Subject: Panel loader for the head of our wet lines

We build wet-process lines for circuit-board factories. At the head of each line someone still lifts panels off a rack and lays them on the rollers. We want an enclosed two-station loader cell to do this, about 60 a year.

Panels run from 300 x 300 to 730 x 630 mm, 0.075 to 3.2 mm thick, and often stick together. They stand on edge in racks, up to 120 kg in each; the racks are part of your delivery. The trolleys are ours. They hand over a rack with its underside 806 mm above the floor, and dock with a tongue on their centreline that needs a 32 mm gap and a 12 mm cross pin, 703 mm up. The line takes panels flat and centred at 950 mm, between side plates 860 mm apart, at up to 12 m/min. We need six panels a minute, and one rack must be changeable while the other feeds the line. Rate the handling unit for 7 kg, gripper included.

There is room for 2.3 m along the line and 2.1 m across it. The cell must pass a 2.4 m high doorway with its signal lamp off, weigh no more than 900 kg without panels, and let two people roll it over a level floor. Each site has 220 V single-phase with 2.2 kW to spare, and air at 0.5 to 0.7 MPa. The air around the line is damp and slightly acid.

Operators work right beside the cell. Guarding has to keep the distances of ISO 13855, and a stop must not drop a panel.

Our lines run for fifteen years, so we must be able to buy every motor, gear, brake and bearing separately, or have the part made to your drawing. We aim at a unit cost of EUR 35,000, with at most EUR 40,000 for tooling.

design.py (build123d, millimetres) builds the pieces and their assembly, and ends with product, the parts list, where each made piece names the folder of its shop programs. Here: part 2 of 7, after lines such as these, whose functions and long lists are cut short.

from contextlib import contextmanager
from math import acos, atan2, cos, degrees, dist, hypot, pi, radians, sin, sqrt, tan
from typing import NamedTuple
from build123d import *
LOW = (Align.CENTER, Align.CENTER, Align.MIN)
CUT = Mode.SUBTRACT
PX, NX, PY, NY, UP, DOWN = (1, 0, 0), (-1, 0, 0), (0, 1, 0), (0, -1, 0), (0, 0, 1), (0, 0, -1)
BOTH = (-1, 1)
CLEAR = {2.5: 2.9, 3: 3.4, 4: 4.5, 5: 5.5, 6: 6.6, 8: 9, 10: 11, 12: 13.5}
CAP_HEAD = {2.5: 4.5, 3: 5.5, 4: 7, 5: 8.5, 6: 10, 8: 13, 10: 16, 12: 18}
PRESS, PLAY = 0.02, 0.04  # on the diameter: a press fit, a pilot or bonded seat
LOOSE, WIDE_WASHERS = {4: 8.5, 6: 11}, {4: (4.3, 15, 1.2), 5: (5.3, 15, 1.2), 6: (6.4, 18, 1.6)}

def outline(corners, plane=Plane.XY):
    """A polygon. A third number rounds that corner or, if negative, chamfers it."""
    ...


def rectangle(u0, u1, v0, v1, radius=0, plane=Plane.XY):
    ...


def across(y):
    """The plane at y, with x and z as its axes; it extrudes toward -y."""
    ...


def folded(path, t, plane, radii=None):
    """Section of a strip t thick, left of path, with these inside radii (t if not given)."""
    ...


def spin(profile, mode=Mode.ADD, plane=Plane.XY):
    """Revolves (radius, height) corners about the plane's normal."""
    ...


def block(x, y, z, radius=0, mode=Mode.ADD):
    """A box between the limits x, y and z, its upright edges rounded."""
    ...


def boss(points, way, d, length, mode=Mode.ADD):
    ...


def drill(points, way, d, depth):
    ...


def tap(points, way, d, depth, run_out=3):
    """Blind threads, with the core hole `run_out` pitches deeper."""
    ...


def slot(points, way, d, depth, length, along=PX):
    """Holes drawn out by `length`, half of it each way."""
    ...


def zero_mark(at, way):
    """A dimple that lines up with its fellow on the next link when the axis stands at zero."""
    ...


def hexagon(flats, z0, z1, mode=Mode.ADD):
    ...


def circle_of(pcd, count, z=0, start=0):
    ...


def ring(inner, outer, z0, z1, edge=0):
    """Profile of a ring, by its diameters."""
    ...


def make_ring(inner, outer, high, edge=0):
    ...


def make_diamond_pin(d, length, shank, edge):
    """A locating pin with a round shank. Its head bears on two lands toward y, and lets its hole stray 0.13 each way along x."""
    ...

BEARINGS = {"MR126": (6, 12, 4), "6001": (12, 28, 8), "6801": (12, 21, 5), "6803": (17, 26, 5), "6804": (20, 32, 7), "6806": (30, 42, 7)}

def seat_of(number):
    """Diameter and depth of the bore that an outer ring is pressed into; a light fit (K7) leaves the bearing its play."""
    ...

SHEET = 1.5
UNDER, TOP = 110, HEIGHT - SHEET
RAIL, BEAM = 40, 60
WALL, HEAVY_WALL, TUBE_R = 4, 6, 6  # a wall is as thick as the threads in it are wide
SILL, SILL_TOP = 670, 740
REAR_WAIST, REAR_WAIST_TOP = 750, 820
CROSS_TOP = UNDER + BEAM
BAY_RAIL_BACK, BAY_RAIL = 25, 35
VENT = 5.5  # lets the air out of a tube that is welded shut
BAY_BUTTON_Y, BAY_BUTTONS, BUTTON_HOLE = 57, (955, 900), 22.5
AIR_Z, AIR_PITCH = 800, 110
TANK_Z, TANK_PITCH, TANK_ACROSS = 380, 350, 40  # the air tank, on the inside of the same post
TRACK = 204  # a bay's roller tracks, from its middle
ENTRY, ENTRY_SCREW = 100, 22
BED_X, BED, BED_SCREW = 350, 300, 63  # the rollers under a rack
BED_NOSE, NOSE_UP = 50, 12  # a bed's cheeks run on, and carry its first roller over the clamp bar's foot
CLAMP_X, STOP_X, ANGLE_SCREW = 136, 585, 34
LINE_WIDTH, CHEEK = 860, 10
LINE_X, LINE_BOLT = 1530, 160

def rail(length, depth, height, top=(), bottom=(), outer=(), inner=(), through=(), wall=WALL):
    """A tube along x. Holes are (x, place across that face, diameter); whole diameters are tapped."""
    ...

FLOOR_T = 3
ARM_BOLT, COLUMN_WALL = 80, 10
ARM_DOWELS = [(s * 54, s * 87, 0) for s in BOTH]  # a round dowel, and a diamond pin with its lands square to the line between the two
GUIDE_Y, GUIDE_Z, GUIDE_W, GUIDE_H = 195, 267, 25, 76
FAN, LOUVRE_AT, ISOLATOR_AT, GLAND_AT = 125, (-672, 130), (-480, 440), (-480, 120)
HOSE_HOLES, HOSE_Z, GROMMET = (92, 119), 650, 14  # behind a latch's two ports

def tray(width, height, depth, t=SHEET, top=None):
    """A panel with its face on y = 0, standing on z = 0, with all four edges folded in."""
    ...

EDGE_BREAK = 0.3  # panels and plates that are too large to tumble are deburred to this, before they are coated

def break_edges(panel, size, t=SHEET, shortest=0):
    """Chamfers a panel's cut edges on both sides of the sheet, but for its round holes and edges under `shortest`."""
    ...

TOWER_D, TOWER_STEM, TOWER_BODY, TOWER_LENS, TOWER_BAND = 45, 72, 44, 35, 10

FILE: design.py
def make_tower_stem():
    """Folding foot, pole and lamp base; the M22 stud points down."""
    with BuildPart() as stem:
        top = TOWER_STEM + TOWER_BODY
        spin([(0, -14), (11, -14), (11, 0), (17, 0), (17, 6), (12, 8), (12, 54), (9, 55), (9, TOWER_STEM), (TOWER_D / 2, TOWER_STEM, 3),
              (TOWER_D / 2, top), (0, top)])
        boss([(-16, 0, 24)], PX, 24, 32)
        drill([(0, 0, -14)], UP, 8, 74)
    return stem.part


def make_gland():
    with BuildPart() as gland:
        spin([(6, -10), (11, -10), (11, 0), (12, 0), (12, 24, 5), (6, 24)])
        hexagon(27, 0, 6)
        drill([(0, 0, -10)], UP, 12, 34)
    return gland.part


def make_grommet(wall, hole=GROMMET):
    with BuildPart() as grommet:
        bore, groove, lip = hole / 2 - 1.5, hole / 2, hole / 2 + 2
        spin([(bore, -wall - 1.5), (lip, -wall - 1.5), (lip, -wall), (groove, -wall), (groove, 0), (lip, 0), (lip, 1.5), (bore, 1.5)])
    return grommet.part


def make_isolator():
    with BuildPart() as switch:
        block((-32, 32), (-32, 32), (0, 10), 5)
        spin([(0, -40), (9, -40), (9, -14), (11, -14), (11, 0), (22, 0), (22, 18), (0, 18)])
        block((-6, 6), (-26, 26), (10, 34), 3)
    return switch.part


FAN_HOLES = [(a * (FAN / 2 + 7), b * (FAN / 2 + 7), 0) for a in BOTH for b in BOTH]


def make_fan(depth=45):
    """Louvres and a filter mat, with the fan behind them; a plain filter is only 10 deep."""
    with BuildPart() as fan:
        block((-76, 76), (-76, 76), (0, 10), 6)
        block((0.5 - FAN / 2, FAN / 2 - 0.5), (0.5 - FAN / 2, FAN / 2 - 0.5), (-depth, 0), 4)
        for k in range(-4, 5):
            block((-52, 52), (12 * k - 3, 12 * k + 3), (-10, 10), mode=CUT)
        if depth > 10:
            spin(ring(44, 114, -depth, -10), CUT)
        drill(FAN_HOLES, UP, 4, 9)
    return fan.part


AIR_OUT = 97


def make_air_unit():
    """Shut-off valve, filter-regulator and gauge on a bracket; z points away from the post."""
    with BuildPart() as unit:
        block((-20, 20), (-AIR_PITCH / 2 - 10, AIR_PITCH / 2 + 10), (0, 3), 4)
        drill([(0, s * AIR_PITCH / 2, 0) for s in BOTH], UP, CLEAR[4], 3)
        block((-26, 26), (-22, 22), (3, 76), 4)
        boss([(0, -92, 50)], PY, 40, 70)
        boss([(0, 22, 50)], PY, 32, 48)
        boss([(0, 0, 76)], UP, 42, AIR_OUT - 76)
        boss([(0, 22, 20)], PY, 14, 22)
        drill([(0, 0, 0)], UP, 11, 10)
    return unit.part


TANK_D, TANK_L, TANK_OUT, TANK_TOP = 150, 310, 80, 175
TANK_PORTS, TANK_SWITCH = (36, 12, -12), -36  # supply, through port and the tank's own outlet; the pressure switch
TANK_SCREWS = [(b * TANK_ACROSS / 2, a * TANK_PITCH / 2, 3) for a in BOTH for b in BOTH]


def make_air_tank():
    """Holds 5 litres; y points up and z away from the post. The check valve is in the manifold on top, behind the pressure switch."""
    with BuildPart() as tank:
        block((-30, 30), (-TANK_PITCH / 2 - 10, TANK_PITCH / 2 + 10), (0, 3), 4)
        drill(TANK_SCREWS, DOWN, CLEAR[4], 3)
        block((-25, 25), (-100, 100), (3, 20))
        boss([(0, -TANK_L / 2, TANK_OUT)], PY, TANK_D, TANK_L)
        block((-50, 50), (TANK_L / 2 - 5, TANK_TOP), (TANK_OUT - 12, TANK_OUT + 12))
        boss([(TANK_SWITCH, TANK_TOP, TANK_OUT)], PY, 18, 25)
    return tank.part


# ---------------------------------------------------------------- stations
# A bay's frame: x inward from the front face, y from the bay's middle.

CHANNEL, CHANNEL_T, CHEEK_OUT, CHEEK_IN = 72, 3, 74, 56
FLARE_FROM, FLARE_OUT = 56, 10  # the lip that leads a rack into an entry bracket
ROLLER_D, ROLLER_Z, AXLE_D = 50, 41, 12
ENTRY_ROLLERS, BED_ROLLERS = (-30, 30), (-180, -126, 0, 126, 180)
AXLE = CHANNEL - 2 * CHANNEL_T
CLAMP_Y, CLAMP_Z, CLAMP_ARM, CLAMP_ARM_X, CLAMP_ARM_T, CLAMP_BODY = 140, 779, 37, 100, 10, 36
CLAMP_SCREWS = [(s * 12.5, s * 12.5) for s in BOTH]
CLAMP_ANGLE, STOP_ANGLE, ANGLE_T, ANGLE_LENGTH = 60, 100, 6, 2 * TRACK + BEAM
BUFFER_Z = 78  # of the stop's buffers and of the rack's sensor
GUIDE_T, GUIDE_BEND, GUIDE_NOSE, GUIDE_FLARE, GUIDE_IN, GUIDE_BOLTS = 3, -95, 52, 22, 110, (45, 88)
LUG_T = 8
LATCH_PLATE, LATCH_PLATE_T, LATCH_Z, LATCH_H, LATCH_OUT = 336, 10, 703, 50, 40
LATCH_SINK, LATCH_WEB = 7, 6
LATCH_FAR, LATCH_GAP, LATCH_NEAR, LATCH_PIN, LATCH_STROKE, LATCH_BODY = 20, 32, 36, 12, 40, 75
LATCH_SCREWS = [(y, s * 15) for y in (LATCH_GAP / 2 + LATCH_FAR / 2, -LATCH_GAP / 2 - 11) for s in BOTH]
LATCH_AXIS, LATCH_PORTS = -LATCH_OUT / 2 - 1, [LATCH_GAP / 2 + LATCH_NEAR - y for y in HOSE_HOLES]
LATCH_TIES = [(LATCH_AXIS + s * 13, s * 14) for s in BOTH]


def roller_channel(length, rollers, screws, flared=False, nose=0):
    """The higher cheek, toward +y, guides the rack."""
    half = CHANNEL / 2
    with BuildPart() as channel:
        cheek = [(half, FLARE_FROM), (half + FLARE_OUT, CHEEK_OUT - 1.5)] if flared else [(half, CHEEK_OUT)]
        extrude(folded([(-half, CHEEK_IN), (-half, 0), (half, 0), *cheek], CHANNEL_T, Plane.YZ), length / 2 + nose, both=True)
        if nose:
            for s in BOTH:
                block((s * length / 2, s * (length / 2 + nose)), (-half, half), (0, NOSE_UP), mode=CUT)
        drill([(x, -half, ROLLER_Z) for x in rollers], PY, CLEAR[6], CHANNEL)
        drill([(s * screws, 0, 0) for s in BOTH], UP, CLEAR[6], CHANNEL_T)
    return channel.part


def make_entry_bracket():
    return roller_channel(ENTRY, ENTRY_ROLLERS, ENTRY / 2 - ENTRY_SCREW, flared=True)


def make_roller_bed():
    return roller_channel(BED, BED_ROLLERS, BED_SCREW, nose=BED_NOSE)


def make_roller():
    with BuildPart() as roller:
        spin(ring(AXLE_D + 0.2, ROLLER_D, 0.5 - AXLE / 2, AXLE / 2 - 0.5, 1))
    return roller.part


def make_roller_axle():
    with BuildPart() as axle:
        spin(ring(0, AXLE_D, -AXLE / 2, AXLE / 2, 0.5))
        for s in BOTH:
            tap([(0, 0, s * AXLE / 2)], (0, 0, -s), 6, 12)
    return axle.part


def station_angle(size):
    """Stock angle across both bearers: its upright on x = 0, its foot toward +x."""
    extrude(outline([(0, 0), (size, 0), (size, ANGLE_T), (ANGLE_T, ANGLE_T), (ANGLE_T, size), (0, size)], across(0)), ANGLE_LENGTH / 2,
            both=True)
    drill([(ANGLE_SCREW, s * TRACK, 0) for s in BOTH], UP, LOOSE[6], ANGLE_T)


def make_clamp_bar():
    with BuildPart() as bar:
        station_angle(CLAMP_ANGLE)
        z = CLAMP_Z - SILL_TOP
        drill([(0, s * CLAMP_Y, z) for s in BOTH], PX, 13.5, ANGLE_T)
        drill([(0, s * CLAMP_Y + u, z + v) for s in BOTH for u, v in CLAMP_SCREWS], PX, CLEAR[5], ANGLE_T)
    return bar.part


def make_rack_stop():
    with BuildPart() as bar:
        station_angle(STOP_ANGLE)
        drill([(0, 0, BUFFER_Z)], PX, 12, ANGLE_T)
        drill([(0, s * CLAMP_Y, BUFFER_Z) for s in BOTH], PX, 6, ANGLE_T)
    return bar.part


def make_sensor():
    """M12 x 1 barrel sensor; its face lies on z = 0 and looks toward +z."""
    with BuildPart() as sensor:
        spin([(0, -52), (4, -52), (4, -42), (6, -42), (6, 0), (0, 0)])
    return sensor.part


CLAMP_ROD = CLAMP_X + ANGLE_T - CLAMP_ARM_X


def make_clamp_cylinder():
    """Swing clamp cylinder; its front face lies on z = 0 and the rod points to +z."""
    with BuildPart() as body:
        block((-CLAMP_BODY / 2, CLAMP_BODY / 2), (-CLAMP_BODY / 2, CLAMP_BODY / 2), (-72, 0), 4)
        drill([(0, 0, 0)], DOWN, 12.06, 40)
        drill([(0, 0, -28)], DOWN, 20.06, 12)
        drill([(u, v, 0) for u, v in CLAMP_SCREWS], DOWN, 5, 12)
    return body.part


def make_clamp_rod():
    with BuildPart() as rod:
        tip = CLAMP_ROD - 0.5
        spin([(0, -39.95), (10, -39.95), (10, -28.05), (6, -28.05), (6, tip), (0, tip)])
        for s in BOTH:
            block((s * 4, s * 7), (-7, 7), (CLAMP_ROD - CLAMP_ARM_T, tip), mode=CUT)
        drill([(0, 0, tip)], DOWN, 6, 16)
    return rod.part


def make_clamp_arm():
    """Driven by the two flats of the rod."""
    with BuildPart() as arm:
        block((-12, 12), (-14, CLAMP_ARM + 10), (0, CLAMP_ARM_T), 2)
        block((-4.1, 4.1), (-6.2, 6.2), (0, CLAMP_ARM_T), 1, CUT)
        drill([(0, CLAMP_ARM, 0)], UP, 6, CLAMP_ARM_T)
    return arm.part


def make_buffer():
    with BuildPart() as buffer:
        high = RACK_X - CLAMP_ARM_X - CLAMP_ARM_T
        spin([(0, -10), (3, -10), (3, 0), (9, 0), (9, high, 2), (0, high)])
    return buffer.part


def make_guide():
    """A channel whose web runs on into a nose that turns in, between two tapering tongues."""
    tip_x, tip_y = GUIDE_BEND - GUIDE_NOSE * cos(radians(GUIDE_FLARE)), GUIDE_NOSE * sin(radians(GUIDE_FLARE))
    half, root, edge = GUIDE_H / 2, GUIDE_BEND + 4, 2 * GUIDE_T
    with BuildPart() as guide:
        extrude(folded([(GUIDE_W, half), (0, half), (0, -half), (GUIDE_W, -half)], GUIDE_T, Plane.YZ.offset(root)), GUIDE_IN - root)
        extrude(folded([(tip_x, tip_y), (GUIDE_BEND, 0), (root, 0)], GUIDE_T, Plane.XY), half - edge, both=True)
        for z in (-half, half - GUIDE_T):
            extrude(outline([(root, edge), (root, GUIDE_W), (tip_x, GUIDE_W, 2), (tip_x, tip_y + 1, 1), (GUIDE_BEND - 6, edge)],
                            Plane.XY.offset(z)), GUIDE_T)
        drill([(x, 0, 0) for x in GUIDE_BOLTS], PY, CLEAR[8], GUIDE_T)
    return guide.part


def make_guide_lug():
    """Stands on the kick rail, and runs down behind it to the floor."""
    high, low, front = GUIDE_Z - CROSS_TOP, UNDER + TUBE_R + FLOOR_T - CROSS_TOP, BAY_RAIL_BACK + TUBE_R
    with BuildPart() as lug:
        extrude(outline([(front, 0), (BEAM, 0, 2), (BEAM, low), (GUIDE_IN, low), (GUIDE_IN, high + 25, 5), (front, high + 25, 5)],
                        across(LUG_T)), LUG_T)
        drill([(x, 0, high) for x in GUIDE_BOLTS], PY, 8, LUG_T)
    return lug.part


def make_latch_plate(edge=EDGE_BREAK):
    with BuildPart() as plate:
        extrude(rectangle(-LATCH_PLATE / 2, LATCH_PLATE / 2, SILL - LATCH_Z, SILL_TOP - LATCH_Z, 2, Plane.YZ), LATCH_PLATE_T)
        drill([(0, y, z) for y, z in LATCH_SCREWS], PX, 5, LATCH_PLATE_T)
        break_edges(plate, edge, LATCH_PLATE_T)
    return plate.part


def make_latch_fork():
    """The trolley's tongue enters the gap, and the pin shoots across it."""
    near = -LATCH_GAP / 2 - LATCH_NEAR
    with BuildPart() as fork:
        block((-LATCH_OUT, 0), (near, LATCH_GAP / 2 + LATCH_FAR), (-LATCH_H / 2, LATCH_H / 2))
        block((-LATCH_OUT, -LATCH_WEB), (-LATCH_GAP / 2, LATCH_GAP / 2), (-LATCH_H / 2, LATCH_H / 2), mode=CUT)
        drill([(-LATCH_OUT, y, z) for y, z in LATCH_SCREWS], PX, CLEAR[5], LATCH_OUT)
        drill([(-LATCH_OUT, y, z) for y, z in LATCH_SCREWS], PX, 9.5, LATCH_SINK)
        drill([(LATCH_AXIS, near, 0)], PY, LATCH_PIN + 0.5, LATCH_NEAR + LATCH_GAP + LATCH_FAR)
        tap([(x, near, z) for x, z in LATCH_TIES], PY, 4, 10)
    return fork.part


def make_latch_cylinder():
    """Compact cylinder along y, its front face on y = 0, with two flow controls underneath."""
    with BuildPart() as body:
        extrude(rectangle(LATCH_AXIS - 20, LATCH_AXIS + 20, -22, 22, 4, across(0)), LATCH_BODY)
        for z in (-7, 7):
            block((LATCH_AXIS - 20, LATCH_AXIS - 17), (0, -LATCH_BODY), (z - 2, z + 2), mode=CUT)
        drill([(LATCH_AXIS, 0, 0)], NY, LATCH_PIN + 0.06, 12)
        drill([(LATCH_AXIS, -12, 0)], NY, 25.06, LATCH_STROKE + 12)
        drill([(x, 0, z) for x, z in LATCH_TIES], NY, CLEAR[4], LATCH_BODY)
        boss([(LATCH_AXIS, y, -22) for y in LATCH_PORTS], DOWN, 11, 20)
        boss([(LATCH_AXIS, y, -42) for y in LATCH_PORTS], DOWN, 7, 15)
        boss([(LATCH_AXIS, y, -34) for y in LATCH_PORTS], NX, 9, 26)
    return body.part


def make_latch_pin():
    with BuildPart() as pin:
        back = -24 - LATCH_STROKE
        spin([(0, back), (12.5, back), (12.5, back + 12), (LATCH_PIN / 2, back + 12), (LATCH_PIN / 2, LATCH_NEAR, -2), (0, LATCH_NEAR)],
             plane=Plane((LATCH_AXIS, 0, 0), PX, PY))
    return pin.part


def make_reed_switch():
    with BuildPart() as switch:
        block((LATCH_AXIS - 20, LATCH_AXIS - 8), (-2, -30), (-33, -22), 2)
    return switch.part


# ---------------------------------------------------------------- racks and their panels

RACK_X, RACK_LENGTH, RACK_W, RACK_TUBE, RUNNER = 135, 425, 470, 25, 40
RACK_Z = SILL_TOP + ROLLER_Z + ROLLER_D / 2
DECK_T, RACK_WALL, RACK_H, LEAN = 2, 2, 421, 12
DECK = RACK_Z + RACK_TUBE + DECK_T
BACK_X = 264  # the foot of the leaning face
BACK_TOP = BACK_X - RACK_H * tan(radians(LEAN))
RACK_LIP = 26
RACK_HANDLE, RACK_HANDLE_AT = 108, (178, 164)
PANEL_T, PANEL_W, PANEL_H = 1.6, 490, 412
FAR_STACK, TALL_STACK, SHORT_STACK = 30, (224, 520, 495), 46  # each stack is one block


def make_rack_tube():
    return rail(RACK_W, RACK_TUBE, RACK_TUBE, wall=RACK_WALL)


def make_rack_runner():
    return rail(RACK_LENGTH - 2 * RACK_TUBE, RUNNER, RACK_TUBE, inner=[(0, RACK_TUBE / 2, VENT)], wall=RACK_WALL)


def make_rack_deck(edge=EDGE_BREAK):
    with BuildPart() as deck:
        block((0, RACK_LENGTH), (-RACK_W / 2, RACK_W / 2), (0, DECK_T), 2)
        break_edges(deck, edge, DECK_T)
    return deck.part


def make_rack_back(edge=EDGE_BREAK):
    with BuildPart() as back:
        foot = (BACK_X - 0.5 * tan(radians(LEAN)), 0.5)
        path = [foot, (BACK_TOP, RACK_H), (BACK_TOP - RACK_LIP, RACK_H), (BACK_TOP - RACK_LIP, RACK_H - 13)]
        extrude(folded(path, DECK_T, across(0)), RACK_W / 2 - DECK_T, both=True)
        break_edges(back, edge, DECK_T)
    return back.part


def make_rack_gusset(edge=EDGE_BREAK):
    x, z = RACK_HANDLE_AT
    with BuildPart() as gusset:
        extrude(outline([(RACK_X + 2, 0), (BACK_X, 0), (BACK_TOP, RACK_H, 3), (BACK_TOP - RACK_LIP, RACK_H, 3)], across(0)), DECK_T)
        drill([(x, 0, z + s * RACK_HANDLE / 2) for s in BOTH], NY, CLEAR[4], DECK_T)
        break_edges(gusset, edge, DECK_T)
    return gusset.part


def make_panel():
    """One panel, with its face on z = 0 and its lower edge on x = 1."""
    with BuildPart() as panel:
        block((1, PANEL_H), (-PANEL_W / 2, PANEL_W / 2), (0, PANEL_T), 3)
    return panel.part


def make_stack(thick, width, height):
    """Panels on edge, leaning toward -x; thick is measured along the deck."""
    x, z = -height * sin(radians(LEAN)), height * cos(radians(LEAN))
    with BuildPart() as stack:
        extrude(outline([(0, 0), (thick, 0), (thick + x, z), (x, z)], across(0)), width / 2, both=True)
    return stack.part


# ---------------------------------------------------------------- conveyor
# Its frame: x from its middle toward the line, y from its middle, z from the floor.

LINE_Z, LINE_LENGTH = 950, 760
SHAFTS, SHAFT_PITCH, SHAFT_D, SHAFT_FLAT = 12, 60, 12, 5
WHEELS, WHEEL_PITCH, WHEEL_D, WHEEL_W, WHEEL_WALL, WHEEL_WEB = 10, 80, 45, 12, 3, 2.4
SHAFT_Z = LINE_Z - WHEEL_D / 2
SHAFT_X = [(k - (SHAFTS - 1) / 2) * SHAFT_PITCH for k in range(SHAFTS)]
CHEEK_Z, CHEEK_H = REAR_WAIST_TOP, 140
OUTSIDE = LINE_WIDTH / 2 + CHEEK
SPROCKET_D, SPROCKET_HUB, LANES = 30, 10, (15, 25)  # 04C chain on 17 teeth, drawn at the root circle
SHAFT_END, FLAT_FROM = 10, 25  # past the idle cheek; from that end to the flat
SHAFT_LEAD, SEAT_LEAD = 1, 0.5  # chamfers that lead the wheels on and the bearings in
SHAFT_LENGTH = SHAFT_END + 2 * OUTSIDE + 29
TIE_W, TIE_T, TIE_X, TIE_SCREW = 60, 15, (-350, 0, 240, 350), 18
TIE_Z = CHEEK_Z + 2
TIE_TOP = TIE_Z + TIE_T
TIE_LEVELS = (TIE_Z, TIE_Z, 885, TIE_Z)
ROD_X, ROD_Z, ROD_D = 150, 883, 16
GEARMOTOR_AT, GEARMOTOR, GEARMOTOR_PCD = (-267, 861), 80, 94
GUARD_SCREWS, GUARD_DEPTH = (-300, 0, 300), 38
COMB_Y, COMB_T, COMB_FINGERS, COMB_SHUT = 376, 10, 7, 148
SLIDER_L, SLIDER_T, SLIDER_H, BUSH_D, BUSH_L = 360, 40, 40, 28, 37  # LM16UU
COMB_SCREWS, CLIP_SCREWS, CLIP_L, CLIP_NUT = (-90, 90), (-8, 8), 30, 6
PULLEY_Y, PULLEY_D, BELT_T, BELT_W, BELT_PITCH = 383, 24, 1.5, 9, 5
BELT_BACK, TOOTH_H, TOOTH_W = 2, 2.3, 3.3  # room for an HTD 5M belt, 3.8 thick over its teeth
BELT_Z = TIE_TOP + 11
BELT_X = PULLEY_D / 2 + BELT_T / 2
CLIP_HOLES = [(BELT_X + x, 0, 0) for x in CLIP_SCREWS]
STEPPER, STEPPER_HOLES, STEPPER_LENGTH, STEPPER_PILOT = 57, 47.14, 56, (38.1, 1.6)  # NEMA 23
STEPPER_SHAFT, PULLEY_HUB, PULLEY_HOLE = 21, (20, 16), 30  # the pulley's hub reaches down the tie's hole to the shaft
PULLEY_GRIP = (PULLEY_HUB[0], -15)
PILOT_SEAT, IDLER_THROW, HOME_X = (38.5, 2), 1.5, 60
STEPPER_SCREWS = [(a * STEPPER_HOLES / 2, b * STEPPER_HOLES / 2, 0) for a in BOTH for b in BOTH]
LIFT_X, LIFT_STROKE, LIFT_H, STOP_T = 16, 25, 45, 2
SENSOR_Y, BRIDGE_X, BRIDGE_Z, BRIDGE_T = -80, TIE_X[2], 990, 8
BRIDGE_SCREWS, SHEET_SENSORS = (915, 945), (927, 967)  # the faces of the two heads
LINE_EARTH = (-230, 860)


def make_line_cheek(driven):
    """Its inner face lies on y = 0; the bearings go in from outside. The far one carries the motor."""
    out = 1 if driven else -1
    way, outer = (0, -out, 0), out * CHEEK
    with BuildPart() as cheek:
        extrude(rectangle(-LINE_LENGTH / 2, LINE_LENGTH / 2, CHEEK_Z, CHEEK_Z + CHEEK_H, 3, across(max(outer, 0))), CHEEK)
        seats = [(x, outer, SHAFT_Z) for x in SHAFT_X]
        drill(seats, way, *seat_of("6001"))
        drill(seats, way, 22, CHEEK)
        with Locations(*[Plane(p, z_dir=way).location for p in seats]):
            mouth = seat_of("6001")[0] / 2 + SEAT_LEAD
            Cone(mouth, mouth - 2 * SEAT_LEAD, 2 * SEAT_LEAD, align=LOW, mode=CUT)
        drill([(x + s * TIE_SCREW, outer, z + TIE_T / 2) for x, z in zip(TIE_X, TIE_LEVELS) for s in BOTH], way, CLEAR[6], CHEEK)
        drill([(s * ROD_X, outer, ROD_Z) for s in BOTH], way, CLEAR[6], CHEEK)
        tap([(s * LINE_BOLT, outer / 2, CHEEK_Z) for s in BOTH], UP, 5, 13)
        if driven:
            x, z = GEARMOTOR_AT
            drill([(x, outer, z)], way, 22, CHEEK)
            drill([(x + u, outer, z + v) for u, v, _ in circle_of(GEARMOTOR_PCD, 4, start=45)], way, CLEAR[5], CHEEK)
            tap([(u, outer / 2, CHEEK_Z + CHEEK_H) for u in GUARD_SCREWS], DOWN, 4, 9)
        else:
            drill([(BRIDGE_X, outer, z) for z in BRIDGE_SCREWS] + [(LINE_EARTH[0], outer, LINE_EARTH[1])], way, 5, CHEEK)
            drill([(HOME_X, outer, ROD_Z)], way, 12, CHEEK)
    return cheek.part


LIFT_SCREWS = [(LIFT_X, s * 20, 0) for s in BOTH]


def make_tie(carries):
    """A flat bar between the cheeks, for the "stop", the "belt" or the "sensor"."""
    with BuildPart() as tie:
        block((-TIE_W / 2, TIE_W / 2), (-LINE_WIDTH / 2, LINE_WIDTH / 2), (0, TIE_T))
        for s in BOTH:
            tap([(a * TIE_SCREW, s * LINE_WIDTH / 2, TIE_T / 2) for a in BOTH], (0, -s, 0), 6, 14)
        if carries == "stop":
            drill(LIFT_SCREWS, UP, CLEAR[5], TIE_T)
        if carries == "belt":
            drill([(0, -PULLEY_Y, 0)], UP, PULLEY_HOLE, TIE_T)
            drill([(u, v - PULLEY_Y, 0) for u, v, _ in STEPPER_SCREWS], UP, CLEAR[4], TIE_T)
            drill([(0, -PULLEY_Y, 0)], UP, *PILOT_SEAT)
            drill([(IDLER_THROW, PULLEY_Y, 0)], UP, 6.1, TIE_T)
            drill([(0, 0, 0)], UP, 12, TIE_T)
        if carries == "sensor":
            drill([(0, SENSOR_Y, 0)], UP, 12, TIE_T)
    return tie.part


def make_line_shaft():
    """Its flat drives the wheels and takes the sprocket's set screw."""
    with BuildPart() as shaft:
        spin(ring(0, SHAFT_D, 0, SHAFT_LENGTH, SHAFT_LEAD))
        block((SHAFT_FLAT, SHAFT_D), (-SHAFT_D, SHAFT_D), (FLAT_FROM, SHAFT_LENGTH), mode=CUT)
    return shaft.part


def make_bearing_collar():
    """A clamp collar with a face that touches only the inner ring."""
    with BuildPart() as collar:
        spin([(SHAFT_D / 2, 0), (8, 0), (8, 1), (12, 1), (12, SHAFT_END, -0.5), (SHAFT_D / 2, SHAFT_END)])
    return collar.part


def make_line_wheel():
    """Hub, web and tread, drafted from the middle; the bore and its flat open toward both faces."""
    bore, flat, tread, half, draft = (SHAFT_D - 0.25) / 2, SHAFT_FLAT, WHEEL_D / 2, WHEEL_W / 2, 0.15
    side = [(tread - draft, half, 0.5), (tread - WHEEL_WALL + draft, half), (tread - WHEEL_WALL, WHEEL_WEB / 2, 0.8),
            (bore + WHEEL_WALL, WHEEL_WEB / 2, 0.8), (bore + WHEEL_WALL - draft, half), (bore + 2 * draft, half), (bore, WHEEL_WALL - 0.2)]
    with BuildPart() as wheel:
        spin([(tread, 0), *side, *((r, -z, *edge) for r, z, *edge in side[::-1])])
        key = [(flat, WHEEL_WALL - 0.2), (flat + 2 * draft, half), (bore + 1.5, half)]
        extrude(outline(key + [(x, -z) for x, z in key[::-1]], across(0)), 3.6, both=True)
    return wheel.part


def make_sprocket():
    """Two rows, with a set screw in the hub."""
    with BuildPart() as sprocket:
        spin([(SHAFT_D / 2, 1), (13, 1), (13, SPROCKET_HUB + 1), (SPROCKET_D / 2, SPROCKET_HUB + 1), (SPROCKET_D / 2, 19), (13, 19),
              (13, 21),
              (SPROCKET_D / 2, 21), (SPROCKET_D / 2, 29), (SHAFT_D / 2, 29)])
        drill([(0, 0, 6)], PX, 4, 13)
    return sprocket.part


GEARMOTOR_HOLES = circle_of(GEARMOTOR_PCD, 4, start=45)


def make_gearmotor():
    # Motor and gearhead are sold singly, but are drawn as one piece
    with BuildPart() as motor:
        block((-GEARMOTOR / 2, GEARMOTOR / 2), (-GEARMOTOR / 2, GEARMOTOR / 2), (-52, 0), 5)
        spin(ring(0, GEARMOTOR - 2, -160, -52, 3))
        drill([(0, 0, 0)], DOWN, SHAFT_D + 0.06, 30)
        drill(GEARMOTOR_HOLES, DOWN, 5, 14)
    return motor.part


def make_motor_shaft(d, inside, outside, flat=0):
    with BuildPart() as shaft:
        spin(ring(0, d, -inside, outside, 0.5))
        if flat:
            block((flat, d), (-d, d), (CHEEK, outside), mode=CUT)
    return shaft.part


def make_chain_guard():
    """Its top flange lies on the cheek."""
    high = CHEEK_H + SHEET - 1
    with BuildPart() as guard:
        tray(LINE_LENGTH, high, GUARD_DEPTH, top=GUARD_DEPTH + CHEEK)
        drill([(x, GUARD_DEPTH + CHEEK / 2, high) for x in GUARD_SCREWS], DOWN, CLEAR[4], SHEET)
    return guard.part


def make_guide_rod():
    with BuildPart() as rod:
        spin(ring(0, ROD_D, -LINE_WIDTH / 2, LINE_WIDTH / 2, 0.5))
        for s in BOTH:
            drill([(0, 0, s * LINE_WIDTH / 2)], (0, 0, -s), 6, 16)
    return rod.part


def make_slider():
    with BuildPart() as slider:
        block((-SLIDER_L / 2, SLIDER_L / 2), (0, SLIDER_T), (-SLIDER_H / 2, SLIDER_H / 2))
        drill([(s * ROD_X, 0, 0) for s in BOTH], PY, BUSH_D + PLAY, SLIDER_T)
        tap([(x, 0, 0) for x in COMB_SCREWS], PY, 5, 13)
        drill(CLIP_HOLES, PY, CLEAR[4], SLIDER_T)
    return slider.part


def make_comb():
    """Its fingers stand between the shafts and push the panel's edge."""
    top, half = LINE_Z + 22 - ROD_Z, (COMB_FINGERS - 1) / 2 * SHAFT_PITCH + 5
    fingers = [(k - (COMB_FINGERS - 1) / 2) * SHAFT_PITCH for k in range(COMB_FINGERS)]
    teeth = [c for x in fingers[::-1] for c in ((x + 5, SLIDER_H / 2, 2), (x + 5, top, 3), (x - 5, top, 3), (x - 5, SLIDER_H / 2, 2))]
    with BuildPart() as comb:
        extrude(outline([(-half, -SLIDER_H / 2, 3), (half, -SLIDER_H / 2, 3)] + teeth[1:-1], across(0)), COMB_T)
        drill([(s * ROD_X, 0, 0) for s in BOTH], NY, ROD_D + 3, COMB_T)
        drill([(x, 0, 0) for x in COMB_SCREWS], NY, CLEAR[5], COMB_T)
        drill(CLIP_HOLES, NY, CLEAR[4], COMB_T)
    return comb.part


def make_belt_clip():
    """One run of the belt is pushed sideways into its slot, with four teeth in the pockets."""
    low, inner, jaw = BELT_Z - BELT_W / 2 - ROD_Z, BELT_X - BELT_T / 2, 22
    slot = (low, low + BELT_W + 0.5)
    with BuildPart() as clip:
        block((BELT_X - 15, BELT_X + 15), (-CLIP_L, 0), (-16, 8))
        block((BELT_X - 6, BELT_X + 6), (-CLIP_L, jaw - CLIP_L), (low, -16))
        block((inner, inner + BELT_BACK), (-CLIP_L, 0), slot, mode=CUT)
        for k in range(4):
            y = jaw / 2 - CLIP_L + (k - 1.5) * BELT_PITCH
            block((inner - TOOTH_H, inner + BELT_BACK), (y - TOOTH_W / 2, y + TOOTH_W / 2), slot, 1.2, CUT)
        drill(CLIP_HOLES, NY, CLEAR[4], CLIP_L)
        for x, _, _ in CLIP_HOLES:
            extrude(outline([(x + u, v) for u, v, _ in circle_of(8.5, 6)], across(-CLIP_NUT)), CLIP_L, mode=CUT)
    return clip.part


def make_stepper():
    with BuildPart() as motor:
        extrude(outline([(a * STEPPER / 2, b * STEPPER / 2, -3) for a, b in ((-1, -1), (1, -1), (1, 1), (-1, 1))]), -STEPPER_LENGTH)
        boss([(0, 0, 0)], UP, *STEPPER_PILOT)
        drill([(0, 0, STEPPER_PILOT[1])], DOWN, 8.06, 40 + STEPPER_PILOT[1])
        drill(STEPPER_SCREWS, DOWN, 4, 10)
    return motor.part


def make_idler_stud():
    """Eccentric: turning it tightens the belt."""
    with BuildPart() as stud:
        top = BELT_Z - TIE_TOP + 6.05
        spin([(0, 0), (7, 0), (7, top - 12.1), (3.98, top - 12.1), (3.98, top), (6, top), (6, top + 4), (0, top + 4)])
        hexagon(4, top, top + 4, CUT)
        boss([(IDLER_THROW, 0, 0)], DOWN, 6, TIE_T + 7)
    return stud.part


def guided_body(length, width, high, stroke):
    """Body of a twin-rod air cylinder, standing on z = 0."""
    block((-width / 2, width / 2), (-length / 2, length / 2), (0, high), 2)
    drill([(0, s * (length / 2 - 8), high) for s in BOTH], DOWN, 6.06, high - 2)
    drill([(0, 0, high)], DOWN, 6.06, 4)
    drill([(0, 0, high - 4)], DOWN, 16.06, stroke + 4)


def guided_plate(length, width, high, stroke, out):
    """Its plate, rods and piston, standing out by `out`."""
    block((-width / 2, width / 2), (-length / 2, length / 2), (high + out, high + out + 8), 2)
    boss([(0, s * (length / 2 - 8), 3 + out) for s in BOTH], UP, 6, high - 3)
    boss([(0, 0, high - 8 - stroke + out)], UP, 6, stroke + 8)
    boss([(0, 0, high - 8 - stroke + out)], UP, 16, 4)


def make_lift_cylinder():
    with BuildPart() as body:
        guided_body(76, 24, LIFT_H, LIFT_STROKE)
        drill([(0, y, 0) for _, y, _ in LIFT_SCREWS], UP, 5, 12)
    return body.part

def make_lift_plate():
    with BuildPart() as plate:
        guided_plate(76, 24, LIFT_H, LIFT_STROKE, 0)
        drill([(-2, y, LIFT_H + 8) for _, y, _ in LIFT_SCREWS], DOWN, 5, 8)
    return plate.part


def make_panel_stop():
    with BuildPart() as stop:
        extrude(folded([(-12, 0), (11, 0), (11, LINE_Z - 4 - TIE_TOP - LIFT_H - 8)], STOP_T, across(0)), 200, both=True)
        drill([(-2, y, 0) for _, y, _ in LIFT_SCREWS], UP, CLEAR[5], STOP_T)
    return stop.part


def make_sensor_bridge():
    with BuildPart() as bridge:
        extrude(folded([(SENSOR_Y + 20, BRIDGE_Z), (-OUTSIDE - BRIDGE_T, BRIDGE_Z), (-OUTSIDE - BRIDGE_T, BRIDGE_SCREWS[0] - 12)], BRIDGE_T,
                       Plane.YZ, (1.5 * BRIDGE_T,)), 15, both=True)
        drill([(0, -OUTSIDE, z) for z in BRIDGE_SCREWS], NY, CLEAR[5], BRIDGE_T)
        drill([(0, SENSOR_Y, BRIDGE_Z)], DOWN, 12, BRIDGE_T)
    return bridge.part


# ---------------------------------------------------------------- drive cartridges
# A cartridge's frame: z = 0 where the gear seats on the motor can, the output toward +z.


class Snap(NamedTuple):
    """The two snap rings (WR and BR) that hold a rotor's front bearing against the gear's thrust, picked to leave 0.03 of play at most."""

    thick: float
    wide: float
    shaft: float  # diameters of their grooves
    bore: float
    before: float  # room between seal and bearing
    behind: float  # the can's wall behind the bearing


SNAP_RINGS, GROOVE_PLAY = {"6806": Snap(1.5, 2.3, 29.2, 43.2, 2.5, 3.5), "6803": Snap(1.2, 1.75, 16.4, 26.8, 2, 2.5)}, 0.1


class Motor(NamedTuple):
    """A frameless motor in its can, with brake and encoder behind it."""

    name: str
    stator: float  # outside diameter
    gap: float  # diameter of the air gap
    stack: float  # length over the windings
    can: float
    bearing: str
    hollow: float
    seal: tuple  # outside diameter, width
    screw: float
    brake: tuple  # diameter, length, bolt circle
    encoder: float  # length

    @property
    def shaft(self):
        return BEARINGS[self.bearing][0]

    @property
    def snap(self):
        return SNAP_RINGS[self.bearing]

    @property
    def front(self):
        """Rear face of the front bearing."""
        return -RECESS - self.seal[1] - self.snap.before - BEARINGS[self.bearing][2]

    @property
    def wall(self):
        """Rear face of the can's front wall."""
        return self.front - self.snap.behind

    @property
    def shaft_groove(self):
        """Diameter, back and front of the groove for the ring before the front bearing."""
        flank = self.front + BEARINGS[self.bearing][2] + self.snap.thick
        return self.snap.shaft, flank - self.snap.thick - GROOVE_PLAY, flank

    @property
    def bore_groove(self):
        """Likewise for the ring behind it."""
        return self.snap.bore, self.front - self.snap.thick, self.front + GROOVE_PLAY

    @property
    def windings(self):
        """Front and back of the stator's winding heads."""
        return self.wall - AIR, self.wall - AIR - self.stack

    @property
    def end(self):
        """Rear face of the can."""
        return self.windings[1] - AIR - 2

    @property
    def rear(self):
        """Rear face of the rear bearing."""
        return self.end + 2 - BEARINGS[self.bearing][2]

    @property
    def cap(self):
        return self.rear - 4

    @property
    def tail(self):
        return self.cap - self.brake[1] - self.encoder

    @property
    def cap_holes(self):
        return circle_of((self.can + self.stator) / 2, 4, start=45)

    @property
    def size(self):
        return "small" if self.screw < 3 else "large"

    @property
    def lead_hole(self):
        return CLEAR[4] if self.screw < 3 else CLEAR[5]

    @property
    def earth(self):
        """The earth tag's own screw, on the cap."""
        return ((self.can + self.stator) / 4, 0, self.cap)

    def lead(self, z):
        """The way of the stator's leads through cap, brake and encoder, to the motor's connector."""
        return (0, self.brake[2] / 2 + 2, z)

    def signal(self, z):
        """The way of the encoder's lead to its connector."""
        return (3 - self.brake[2] / 2, 0, z)


class Gear(NamedTuple):
    """A hollow strain-wave gear with its crossed-roller output bearing."""

    size: str
    d: float
    ring: float  # length of the outer ring
    high: float  # to the output face
    hub: float  # diameter of the output
    wave: float  # diameter of the wave generator
    bolts: tuple  # outer ring: circle, thread, count, length
    out: tuple  # output: circle, thread, count, depth
    flange: float  # of the motor can
    o_ring: float
    motor: Motor
    tube: float  # cable tube, 0 for none
    dowel: tuple  # diameter and length; half of it stands in the output

    @property
    def reach(self):
        """From the housing's face to the output face."""
        return self.flange + self.high

    @property
    def floor(self):
        """Of the flexspline's cup; a V-ring stands on it."""
        return WAVE_TO + V_RINGS[self.tube][2] if self.tube else self.high - self.out[3]

    def ring_holes(self, z=0):
        return circle_of(self.bolts[0], self.bolts[2], z)

    def out_holes(self, z=0):
        return circle_of(self.out[0], self.out[2], z, 180 / self.out[2])

    def pin(self, z=0):
        """The dowel's place, between two of the output's screws."""
        return [(self.out[0] / 2, 0, z)]


RECESS, CORD, PILOT = 3, 1.5, 2
AIR, HEAD, SHOULDER = 2, 4, 1  # air before and behind the winding heads; their length; the step that the laminations stop on
FLOAT, SLIDE, GUIDE_PLATE = 1.5, 0.02, 3  # the rear bearing's wave washer as fitted, and its seat's play; the plate behind the encoder
BIG = Motor("85", 85, 52, 34, 98, "6806", 24, (40, 4), 3, (70, 16, 58), 10)
MEDIUM = Motor("70", 70, 44, 34, 82, "6806", 24, (40, 4), 3, (70, 16, 58), 10)
SMALL = Motor("42", 42, 26, 26, 52, "6803", 13, (25, 3), 2.5, (38, 12, 32), 8)
G32 = Gear("32", 142, 32, 44, 112, 80, (130, 6, 8, 50), (84, 8, 6, 14), 8, 88, BIG, 22, (6, 16))
G25 = Gear("25", 110, 26, 36, 84, 61, (99, 5, 8, 40), (68, 6, 6, 12), 7, 70, MEDIUM, 22, (6, 16))
G17 = Gear("17", 80, 17, 26, 60, 42, (71, 4, 6, 30), (50, 4, 6, 8), 5, 46, SMALL, 12, (4, 10))
G14 = Gear("14", 70, 15, 23, 54, 35, (62, 3, 6, 25), (46, 3, 4, 7), 5, 46, SMALL, 0, (3, 8))
G17_BELT = G17._replace(o_ring=0)  # J5: its input cap goes on with sealant
BELT_CAN = G14._replace(size="J5", d=70, bolts=(62, 4, 4, 16), flange=8, o_ring=0)  # J5's motor, which carries a pulley
WAVE_FROM, WAVE_TO = 2, 14
V_RINGS = {22: (4, 4.7, 6), 12: (3, 3.4, 4.5)}  # V-22A and V-12A, by their tube: height of the section, width of the body, fitted width
BELT_SHIFT = 0.75  # J5's motor moves this far each way, to tighten its belt


def make_motor_can(gear):
    m, (seat, width) = gear.motor, seat_of(gear.motor.bearing)
    seal, lip = -RECESS - m.seal[1], round(seat) / 2 - 2
    recess, stop = (gear.o_ring or 30) / 2 + CORD, m.windings[0] - HEAD
    with BuildPart() as can:
        spin([(recess, 0, -0.3), (gear.d / 2, 0, -0.5), (gear.d / 2, -gear.flange), (m.can / 2, -gear.flange), (m.can / 2, m.end, -0.5),
              ((m.stator + PLAY) / 2, m.end, -0.3), ((m.stator + PLAY) / 2, stop), (m.stator / 2 - SHOULDER, stop),
              (m.stator / 2 - SHOULDER, m.wall), (seat / 2, m.wall, -0.3), (seat / 2, m.front + width),
              (lip, m.front + width), (lip, seal), (m.seal[0] / 2, seal), (m.seal[0] / 2, -RECESS, -0.3), (recess, -RECESS)])
        spin(ring(0, *m.bore_groove), CUT)
        drill(gear.ring_holes(), DOWN, gear.bolts[1] + 2 * BELT_SHIFT if gear is BELT_CAN else CLEAR[gear.bolts[1]], gear.flange)
        tap([(x, y, m.end) for x, y, _ in m.cap_holes], UP, m.screw, 8)
    return can.part


def make_motor_cap(m):
    """The rear bearing floats in it, against a wave washer."""
    seat, lip = (BEARINGS[m.bearing][1] + SLIDE) / 2, BEARINGS[m.bearing][1] / 2 - 2
    with BuildPart() as cap:
        spin([(lip, m.cap), (m.can / 2, m.cap, -0.5), (m.can / 2, m.end), (m.stator / 2, m.end), (m.stator / 2, m.end + 2, -0.3),
              (seat, m.end + 2, -0.3), (seat, m.rear - FLOAT), (lip, m.rear - FLOAT)])
        drill([(x, y, m.cap) for x, y, _ in m.cap_holes], UP, CLEAR[m.screw], m.end - m.cap)
        drill(circle_of(m.brake[2], 3, m.cap), UP, m.screw, m.end + 2 - m.cap)
        drill([m.earth], UP, m.screw, m.end - m.cap)
        drill([m.lead(m.cap)], UP, m.lead_hole, m.end + 2 - m.cap)
    return cap.part


TAG, TAG_T, TAG_TURN = 8, 0.5, 15  # an earth tag's length from its eye; it is turned in, to stay within the can's diameter


def make_earth_tag(screw):
    """A ring terminal; its barrel lies toward +y."""
    with BuildPart() as tag:
        spin(ring(screw + 0.2, CAP_HEAD[screw], 0, TAG_T))
        block((-1, 1), (screw / 2 + 0.2, TAG), (0, TAG_T))
        block((-1, 1), (TAG - 4, TAG), (0, 2), 0.4)
    return tag.part


def make_wave_washer(m):
    """Presses the rear bearing's outer ring forward; free, it is twice as high."""
    outside, t = BEARINGS[m.bearing][1], 0.3
    reach, flat = outside / 2, 0.08 * outside
    crest, trough = FLOAT - t, 0
    wave = [(flat, crest), (0.65 * reach - flat / 2, trough), (0.65 * reach + flat / 2, trough), (0.9 * reach, crest), (reach, crest)]
    under = [(-x, z) for x, z in wave[::-1]] + wave
    with BuildPart() as washer:
        extrude(outline(under + [(x, z + t) for x, z in under[::-1]], across(0)), reach, both=True)
        spin(ring(outside - 4.5, outside - 0.5, 0, FLOAT), Mode.INTERSECT)
    return washer.part


def make_lead_sleeve(m):
    """Lines the cap's hole, so that the stator's leads don't chafe."""
    return make_ring(m.lead_hole - 1.1, m.lead_hole - 0.1, m.end + 2 - m.cap)


def rotor_seats(m):
    """Diameter and span of each seat, from the tip back. Hubs are pressed on with retaining compound."""
    return [(m.shaft - 1 + PRESS, WAVE_TO, WAVE_FROM), (m.shaft, WAVE_FROM, m.front), (m.shaft + 2.5, m.front, m.end + 2),
            (m.shaft, m.end + 2, m.cap - 1), (m.shaft - 1 + PRESS, m.cap - 1, m.tail + 1)]


def make_rotor_shaft(m):
    steps = [(d / 2, z) for d, front, back in rotor_seats(m) for z in (front, back)]
    with BuildPart() as shaft:
        spin([(m.hollow / 2, WAVE_TO), (*steps[0], -0.4), *steps[1:-1], (*steps[-1], -0.4), (m.hollow / 2, steps[-1][1])])
        d, back, front = m.shaft_groove
        spin(ring(d, m.shaft + 1, back, front), CUT)
    return shaft.part


def make_snap_ring(m, on_shaft):
    """As it sits in its groove, with its gap toward +x."""
    inner = m.snap.shaft if on_shaft else m.snap.bore - 2 * m.snap.wide
    with BuildPart() as snap:
        spin(ring(inner, inner + 2 * m.snap.wide, 0, m.snap.thick))
        block((0, inner), (-m.snap.wide, m.snap.wide), (0, m.snap.thick), mode=CUT)
    return snap.part


def make_stator(m):
    """The laminations, and the winding heads, which keep 1.5 or more from can and cap."""
    front, back = m.windings
    with BuildPart() as stator:
        spin(ring(m.gap + 0.6, m.stator, back + HEAD, front - HEAD))
        spin(ring(m.gap + 4, m.stator - 2 * SHOULDER - 3, back, front, 0.8))
    return stator.part


def make_magnet_ring(m):
    front, back = m.windings
    with BuildPart() as magnets:
        spin(ring(m.shaft + 2.5 + PLAY, m.gap - 0.6, back + HEAD - 0.5, front - HEAD + 0.5))
    return magnets.part


def make_brake(m):
    d, long, circle = m.brake
    with BuildPart() as brake:
        spin(ring(m.shaft + 5, d, m.cap - long, m.cap, 0.5))
        spin(ring(0, circle - 6, m.cap - 5.2, m.cap - 1.8), CUT)
        drill(circle_of(circle, 3, m.cap), DOWN, CLEAR[m.screw], long)
        drill([m.lead(m.cap)], DOWN, m.lead_hole, long)
    return brake.part


def make_brake_disc(m):
    # The disc slides on its hub's spline, and so takes no thrust; the two are drawn as one
    with BuildPart() as disc:
        spin(ring(m.shaft - 1, m.shaft + 4, m.cap - 10, m.cap - 1))
        spin(ring(m.shaft, m.brake[2] - 7, m.cap - 5, m.cap - 2))
    return disc.part


def make_encoder(m):
    """The reading board on its spacer ring."""
    d, long, circle = m.brake
    with BuildPart() as encoder:
        spin(ring(circle - 6, d, m.tail, m.cap - long))
        spin(ring(m.shaft + 1, d, m.tail, m.tail + 1.6))
        drill(circle_of(circle, 3, m.tail), UP, CLEAR[m.screw], m.encoder)
        drill([m.lead(m.tail)], UP, m.lead_hole, m.encoder)
    return encoder.part


def make_code_ring(m):
    with BuildPart() as code:
        spin(ring(m.shaft - 1, m.brake[2] - 8, m.tail + 2.2, m.tail + 6.2))
    return code.part


TUBE_BUSHES = {"large": (22, 25), "small": (12, 14)}
PLUGS = {"large": (19, 13, 22), "small": (10, 7, 12), "encoder": (6, 10, 10)}


def make_tube_guide(m):
    """Lies under the encoder's screws. It carries the motor's and the encoder's connectors, and a bush for the cable tube's free end."""
    with BuildPart() as guide:
        Cylinder(m.brake[0] / 2 + 4, GUIDE_PLATE, align=LOW)
        drill([(0, 0, 0)], UP, TUBE_BUSHES[m.size][1], GUIDE_PLATE)
        drill(circle_of(m.brake[2], 3), UP, CLEAR[m.screw], GUIDE_PLATE)
        drill([m.lead(0)], UP, m.lead_hole, GUIDE_PLATE)
        drill([m.signal(0)], UP, CLEAR[3], GUIDE_PLATE)
    return guide.part


def make_tube_bush(size):
    bore, outside = TUBE_BUSHES[size]
    return make_ring(bore + 0.2, outside + 2 * PRESS, GUIDE_PLATE, 0.2)


def make_connector(size):
    """A keyed socket on an adhesive foot, with its latched plug; it stands on z = 0 and points to -z."""
    # Socket and plug are drawn as one piece
    wide, deep, high = PLUGS[size]
    with BuildPart() as connector:
        block((-wide / 2, wide / 2), (-deep / 2, deep / 2), (-high, 0), 1)
        block((-wide / 2, wide / 2), (deep / 2 - 1, deep / 2), (-0.45 * high, -0.4 * high), mode=CUT)
        block((-1, 1), (-deep / 2, deep / 2), (-high, 1 - high), mode=CUT)
    return connector.part


def make_gear_ring(gear):
    """Circular spline and outer race."""
    spline, race, middle = gear.wave / 2 + 1.1, gear.hub / 2 + 0.05, gear.ring - 3.5
    spigot = [(spline, 0.8 * CORD - RECESS), (gear.o_ring / 2 + CORD - PLAY / 2, 0.8 * CORD - RECESS),
              (gear.o_ring / 2 + CORD - PLAY / 2, 0)] if gear.o_ring else [(spline, 0)]
    with BuildPart() as outer:
        spin(spigot + [(gear.d / 2, 0, -0.5), (gear.d / 2, gear.ring, -0.5), (race, gear.ring), (race, middle + 2), (race + 2, middle),
                       (race, middle - 2),
                       (race, gear.ring / 2), (spline, gear.ring / 2)])
        drill(gear.ring_holes(), UP, CLEAR[gear.bolts[1]], gear.ring)
    return outer.part


def make_gear_output(gear):
    """Flexspline, inner race and output flange."""
    cup, race, middle, floor = gear.wave / 2 + 0.1, gear.hub / 2, gear.ring - 3.5, gear.floor
    bore = gear.tube / 2 + PLAY / 2 if gear.tube else 0
    with BuildPart() as output:
        spin([(cup, WAVE_FROM), (cup + 0.9, WAVE_FROM), (cup + 0.9, gear.ring / 2 + 0.5), (race, gear.ring / 2 + 0.5), (race, middle - 2),
              (race + 2, middle), (race, middle + 2),
              (race, gear.high, -0.5), (bore, gear.high), (bore, floor), (cup, floor)])
        drill(gear.out_holes(gear.high), DOWN, gear.out[1], gear.out[3])
        drill(gear.pin(gear.high), DOWN, gear.dowel[0], gear.dowel[1] / 2)
    return output.part


def make_gear_dowel(gear):
    """The pilot centres the link and this pin only clocks it, so its lands stand square to the radius."""
    d, length = gear.dowel
    return make_diamond_pin(d, length, length / 2, 0.4)


def make_wave_generator(gear):
    with BuildPart() as wave:
        spin(ring(gear.motor.shaft - 1, gear.wave, WAVE_FROM, WAVE_TO, 0.3))
        spin(ring(gear.motor.shaft + 7, gear.wave - 9, WAVE_TO - 6, WAVE_TO), CUT)
    return wave.part


def make_v_ring(tube):
    """Sits on the cable tube; its lip runs on the wave generator's hub and keeps the grease out of the hollow shaft."""
    high, body, fitted = V_RINGS[tube]
    seat, bore, back = tube / 2, tube / 2 - 0.5, WAVE_TO + fitted
    with BuildPart() as seal:
        spin([(bore, back), (seat + 0.75 * high, back), (seat + high, back - 0.65 * body), (seat + 0.3 * high, back - 0.8 * body),
              (seat + high + 0.8, WAVE_TO + 0.3), (seat + high + 0.4, WAVE_TO - 0.3), (bore, back - body)])
    return seal.part


def tube_length(gear):
    return gear.high - gear.motor.tail + GUIDE_PLATE + 1


def make_cable_tube(gear):
    """Bonded into the output and borne in the guide's bush; it keeps the harness off the spinning shaft."""
    return make_ring(gear.tube - 2, gear.tube, tube_length(gear))


# ---------------------------------------------------------------- arm
# A link's frame: x forward along it, y along its joint's axis toward the left.

SHOULDER_OUT, SHOULDER_UP, UPPER_ARM, ELBOW_UP, FOREARM, HAND = 50, 345, 430, 40, 420, 85
STOCK, DRAFT, CAST_WALL, COVER_WALL = 2.5, 2, 6.5, 2.5
BASE_TOP, LINK_Y, PAD_T = 125, -84, 14  # the top of the base; the output faces of J2 and J3; the wall that is screwed to an output
COVER_IN, COVER_SEAT, COVER_BORE, COVER_BOSS = 7, 4, 8, 12.5
SCREW_BOSS = (9, 18)  # diameter and length, in the castings; so slim that the wall feeds it as it freezes
COVER_SLOT = 1.5  # a long print's length strays by 1, so its far screws stand in slots


def oblong(a, b, inset, plane, waist=0):
    """Two circles (u, v, radius), joined by tangents or by hollow arcs of radius `waist`."""
    (ca, ra), (cb, rb) = ((Vector(c[:2]), c[2] - inset) for c in (a, b))
    span, along = (cb - ca).length, (cb - ca).normalized()
    side = Vector(-along.Y, along.X)
    with BuildSketch(plane) as sketch:
        with BuildLine():
            ends = []
            for s in BOTH:
                if waist:
                    da, db = a[2] + waist, b[2] + waist
                    u = (da * da - db * db + span * span) / (2 * span)
                    centre = ca + along * u + side * s * sqrt(da * da - u * u)
                    ends.append((ca + (centre - ca) * (ra / da), cb + (centre - cb) * (rb / db)))
                    ThreePointArc(ends[-1][0], centre - side * s * (waist + inset), ends[-1][1])
                else:
                    lean = (ra - rb) / span
                    out = along * lean + side * s * sqrt(1 - lean * lean)
                    ends.append((ca + out * ra, cb + out * rb))
                    Line(*ends[-1])
            ThreePointArc(ends[0][0], ca - along * ra, ends[1][0])
            ThreePointArc(ends[0][1], cb + along * rb, ends[1][1])
        make_face()
    return sketch.sketch


def rim_point(circle, angle, inset):
    return (circle[0] + (circle[2] - inset) * cos(radians(angle)), circle[1] + (circle[2] - inset) * sin(radians(angle)))


def lean(y):
    return abs(y) * tan(radians(DRAFT))


def drafted(a, b, inset, back, front, edge=0):
    """An oblong from y = back to y = front, widest at the parting y = 0, its back edge rounded."""
    with BuildPart() as solid:
        for y in (back, front):
            extrude(oblong(a, b, inset, across(0)), abs(y), dir=(0, y, 0), taper=DRAFT)
        if edge:
            fillet(solid.edges().group_by(Axis.Y)[0], edge)
    return solid.part


DOME = ((0, 0), (0.4, 0.05), (0.7, 0.22), (0.9, 0.55), (1, 1))  # shares of a cover's height and of its shoulder


def domed_cover(a, b, inset, y, high, shoulder, screws, waist=0, ribs=(), slotted=()):
    """A printed cover on the face at y; high is negative toward -y."""
    s = 1 if high > 0 else -1

    def at_screws(d, start, depth):
        drill([(u, start, v) for u, v in screws], (0, s, 0), d, depth)
        slot([(u, start, v) for u, v in slotted], (0, s, 0), d, depth, COVER_SLOT)

    with BuildPart() as room:
        loft([oblong(a, b, inset + COVER_WALL + shoulder * k, across(y + (high - s * COVER_WALL) * h), waist) for h, k in DOME])
        at_screws(COVER_BOSS, y, abs(high))
        for x, z in ribs:
            block(x, (y + s * 4, y + high), z, mode=CUT)
    with BuildPart() as cover:
        loft([oblong(a, b, inset + shoulder * k, across(y + high * h), waist) for h, k in DOME])
        add(room.part, mode=CUT)
        at_screws(CLEAR[4], y, COVER_SEAT)
        at_screws(COVER_BORE, y + s * COVER_SEAT, abs(high))
    return cover.part


# The base stands on z = 0, with its connector box toward -x
BASE_FLANGE, BASE_FLANGE_T, BASE_R, BASE_BOX, BASE_BOX_W, BASE_BOX_H = 198, 16, 80, -110, 128, 98
BASE_DECK = BASE_TOP - PILOT - PAD_T
BASE_BOLTS = [(a * ARM_BOLT, b * ARM_BOLT, BASE_FLANGE_T) for a in BOTH for b in BOTH]
WINDOW_W, WINDOW_H, WINDOW_DEPTH, WINDOW_Z = 100, 56, 20, 54
PLATE_SCREWS = [(a * (WINDOW_W / 2 + 6), WINDOW_Z + b * 24) for a in BOTH for b in BOTH]
POWER_AT, SIGNAL_AT, BATTERY_AT, POWER_THREAD = (-22, 0), (33, -10), (29, 17), 40  # on the connector plate
BATTERY_SCREWS = [(s * 12, 0, 0) for s in BOTH]
CABLE_HOLE, CONNECTOR_T, SPOT_FACE = 24, 3, 23


def base_core(print_length=25):
    """The room, with its print under the foot."""
    with BuildPart() as room:
        spin([(0, -STOCK), (BASE_R - 2, -STOCK), (BASE_R - CAST_WALL, BASE_DECK - STOCK, 8), (0, BASE_DECK - STOCK)])
        extrude(rectangle(BASE_BOX + 9, -40, -WINDOW_W / 2, WINDOW_W / 2, 8, Plane.XY.offset(-STOCK)), BASE_BOX_H - 6, taper=DRAFT)
        extrude(room.faces().sort_by(Axis.Z)[0], print_length)
    return room.part


def base_skin():
    """As cast, with stock on foot, deck and connector face."""
    floor = Plane.XY.offset(-STOCK)
    with BuildPart() as base:
        extrude(rectangle(-BASE_FLANGE / 2, BASE_FLANGE / 2, -BASE_FLANGE / 2, BASE_FLANGE / 2, 20, floor), BASE_FLANGE_T + STOCK + 2,
                taper=DRAFT)
        spin([(0, 0), (BASE_R + 12, 0), (BASE_R + 11.5, BASE_FLANGE_T + 3), (BASE_R + 4, BASE_FLANGE_T + 5, 5),
              (BASE_R, BASE_TOP + STOCK, 2), (0, BASE_TOP + STOCK)])
        extrude(rectangle(BASE_BOX - 5, -30, -BASE_BOX_W / 2, BASE_BOX_W / 2, 6, floor), BASE_BOX_H + STOCK, taper=1.5)
    return base.part


def make_base():
    with BuildPart() as base:
        add(base_skin())
        add(base_core(), mode=CUT)
        block((-130, 130), (-130, 130), (-5, 0), mode=CUT)
        drill([(0, 0, BASE_TOP)], UP, 200, 5)
        drill([(0, 0, BASE_TOP)], DOWN, G32.hub + PLAY, PILOT)
        drill([(0, 0, BASE_DECK)], DOWN, G32.out[0] + 22, 5)
        drill([(0, 0, BASE_DECK)], UP, CABLE_HOLE, PAD_T)
        drill(G32.out_holes(BASE_DECK), UP, CLEAR[G32.out[1]], PAD_T)
        drill(G32.pin(BASE_DECK), UP, G32.dowel[0], PAD_T)
        zero_mark((BASE_R + 0.5, 0, BASE_TOP - 7), NX)
        drill(BASE_BOLTS, DOWN, CLEAR[12], BASE_FLANGE_T)
        drill(BASE_BOLTS, UP, SPOT_FACE, 5)
        drill(ARM_DOWELS, UP, 8, BASE_FLANGE_T + 5)
        block((BASE_BOX - 10, BASE_BOX), (-70, 70), (-5, BASE_TOP), mode=CUT)
        extrude(rectangle(-WINDOW_W / 2, WINDOW_W / 2, WINDOW_Z - WINDOW_H / 2, WINDOW_Z + WINDOW_H / 2, 7, Plane.YZ.offset(BASE_BOX)),
                WINDOW_DEPTH, mode=CUT)
        tap([(BASE_BOX, y, z) for y, z in PLATE_SCREWS], PX, 4, 9)
    return base.part


def make_connector_plate():
    with BuildPart() as plate:
        block((2 - BASE_BOX_W / 2, BASE_BOX_W / 2 - 2), (-36, 36), (0, CONNECTOR_T), 5)
        drill([(y, z - WINDOW_Z, 0) for y, z in PLATE_SCREWS], UP, CLEAR[4], CONNECTOR_T)
        drill([(*POWER_AT, 0)], UP, POWER_THREAD + 0.5, CONNECTOR_T)
        drill([(*SIGNAL_AT, 0)], UP, BUTTON_HOLE, CONNECTOR_T)
        drill([(BATTERY_AT[0] + x, BATTERY_AT[1], 0) for x, _, _ in BATTERY_SCREWS], UP, CLEAR[3], CONNECTOR_T)
    return plate.part


def make_socket(d=22, bore=11, long=50):
    """A keyed round socket with its plug; its thread of diameter d lies behind the plate."""
    r = d / 2
    with BuildPart() as socket:
        spin([(bore / 2, -10), (r, -10), (r, 0), (r + 3, 0), (r + 3, 3), (r + 1, 3), (r + 1, 10), (r + 3.5, 10), (r + 3.5, long / 2 + 1),
              (r, long / 2 + 3), (r - 2, long), (bore / 2, long)])
    return socket.part


def make_battery():
    with BuildPart() as holder:
        block((-18, 18), (-8, 8), (-18, 0), 3)
        drill(BATTERY_SCREWS, DOWN, 3, 8)
    return holder.part


class Housing(NamedTuple):
    """A casting for two cartridges: the first along y at the origin, the second in a neck."""

    first: Gear
    second: Gear
    hub: tuple  # the two circles of the head's outline
    lobe: tuple
    face: float  # y of the cover's face
    mouth: Plane  # of the neck, looking in
    seat: float  # depth of the second cartridge's face
    neck: list  # outside and inside of the neck, as (radius, depth)
    throat: list
    angles: tuple  # of the cover's screws, on hub and lobe
    dome: float  # height of the cover
    mark: tuple  # the way to the first axis's zero mark
    notch: float = 0  # in a steep cover the screws' wells open outward from this height, and so leave no feather edge

    @property
    def side(self):
        """The first cartridge's mouth, looking in."""
        return Plane((0, LINK_Y + 4, 0), PX, PY)

    @property
    def floor(self):
        return LINK_Y + self.first.reach + 17

    @property
    def screws(self):
        inset = lean(self.face) + COVER_IN
        return [rim_point(c, a, inset) for c, angles in zip((self.hub, self.lobe), self.angles) for a in angles]

    @property
    def bores(self):
        return ((self.first, self.side, self.first.reach - 4), (self.second, self.mouth, self.seat))


TURRET = Housing(G32, G32, (0, 0, 83), (-82, -68, 64), 81, Plane((-SHOULDER_OUT, 0, BASE_TOP + PILOT - SHOULDER_UP), PX, UP),
                 G32.reach - 2 * PILOT,
                 [(BASE_R, 70, 30), (63, 96, 30), (63, 152, 36), (0, 152)], [(68, 66, 4), (56, 90, 20), (56, 145, 32), (0, 145)],
                 ((110, -10), (160, 250)), 16, PX)
NECK_X = 149  # J4's output face
ELBOW = Housing(G25, G17, (0, 0, 66), (54, 38, 53), 52, Plane((NECK_X - 4, 0, ELBOW_UP), UP, NX), G17.reach - 4,
                [(47, 50, 40), (45, 112, 30), (0, 112)], [(39, 41, 4), (38, 104, 25), (0, 104)], ((140, 260), (-10, 80)), 24, UP, 11)


def cored_seat(gear, plane, depth, print_length):
    """The part of a core that leaves stock in a cartridge's seat, with its print."""
    wide, narrow = gear.d / 2 + 1 - STOCK, gear.motor.can / 2 - STOCK
    spin([(0, -STOCK - print_length), (wide, -STOCK - print_length), (wide, depth - STOCK, 2), (narrow, depth - STOCK),
          (narrow, depth + 24), (0, depth + 24)], plane=plane)


def housing_skin(h):
    mouth = h.neck[0][0]
    with BuildPart() as skin:
        add(drafted(h.hub, h.lobe, 0, h.floor - 7, h.face + STOCK, 6))
        spin([(0, -STOCK), (h.hub[2] - 5, -STOCK), (h.hub[2] - 2.5, h.floor - LINK_Y), (0, h.floor - LINK_Y)], plane=h.side)
        spin([(0, -STOCK - lean(mouth)), (mouth, -STOCK), *h.neck], plane=h.mouth)
    return skin.part


def housing_core(h, print_length=25):
    with BuildPart() as core:
        add(drafted(h.hub, h.lobe, CAST_WALL, h.floor, h.face + STOCK + print_length, 4))
        d, long = SCREW_BOSS
        drill([(u, h.face - long, v) for u, v in h.screws], PY, d, long + STOCK + print_length)
        spin([(0, h.throat[0][1]), *h.throat], plane=h.mouth)
        for gear, plane, depth in h.bores:
            cored_seat(gear, plane, depth, print_length)
    return core.part
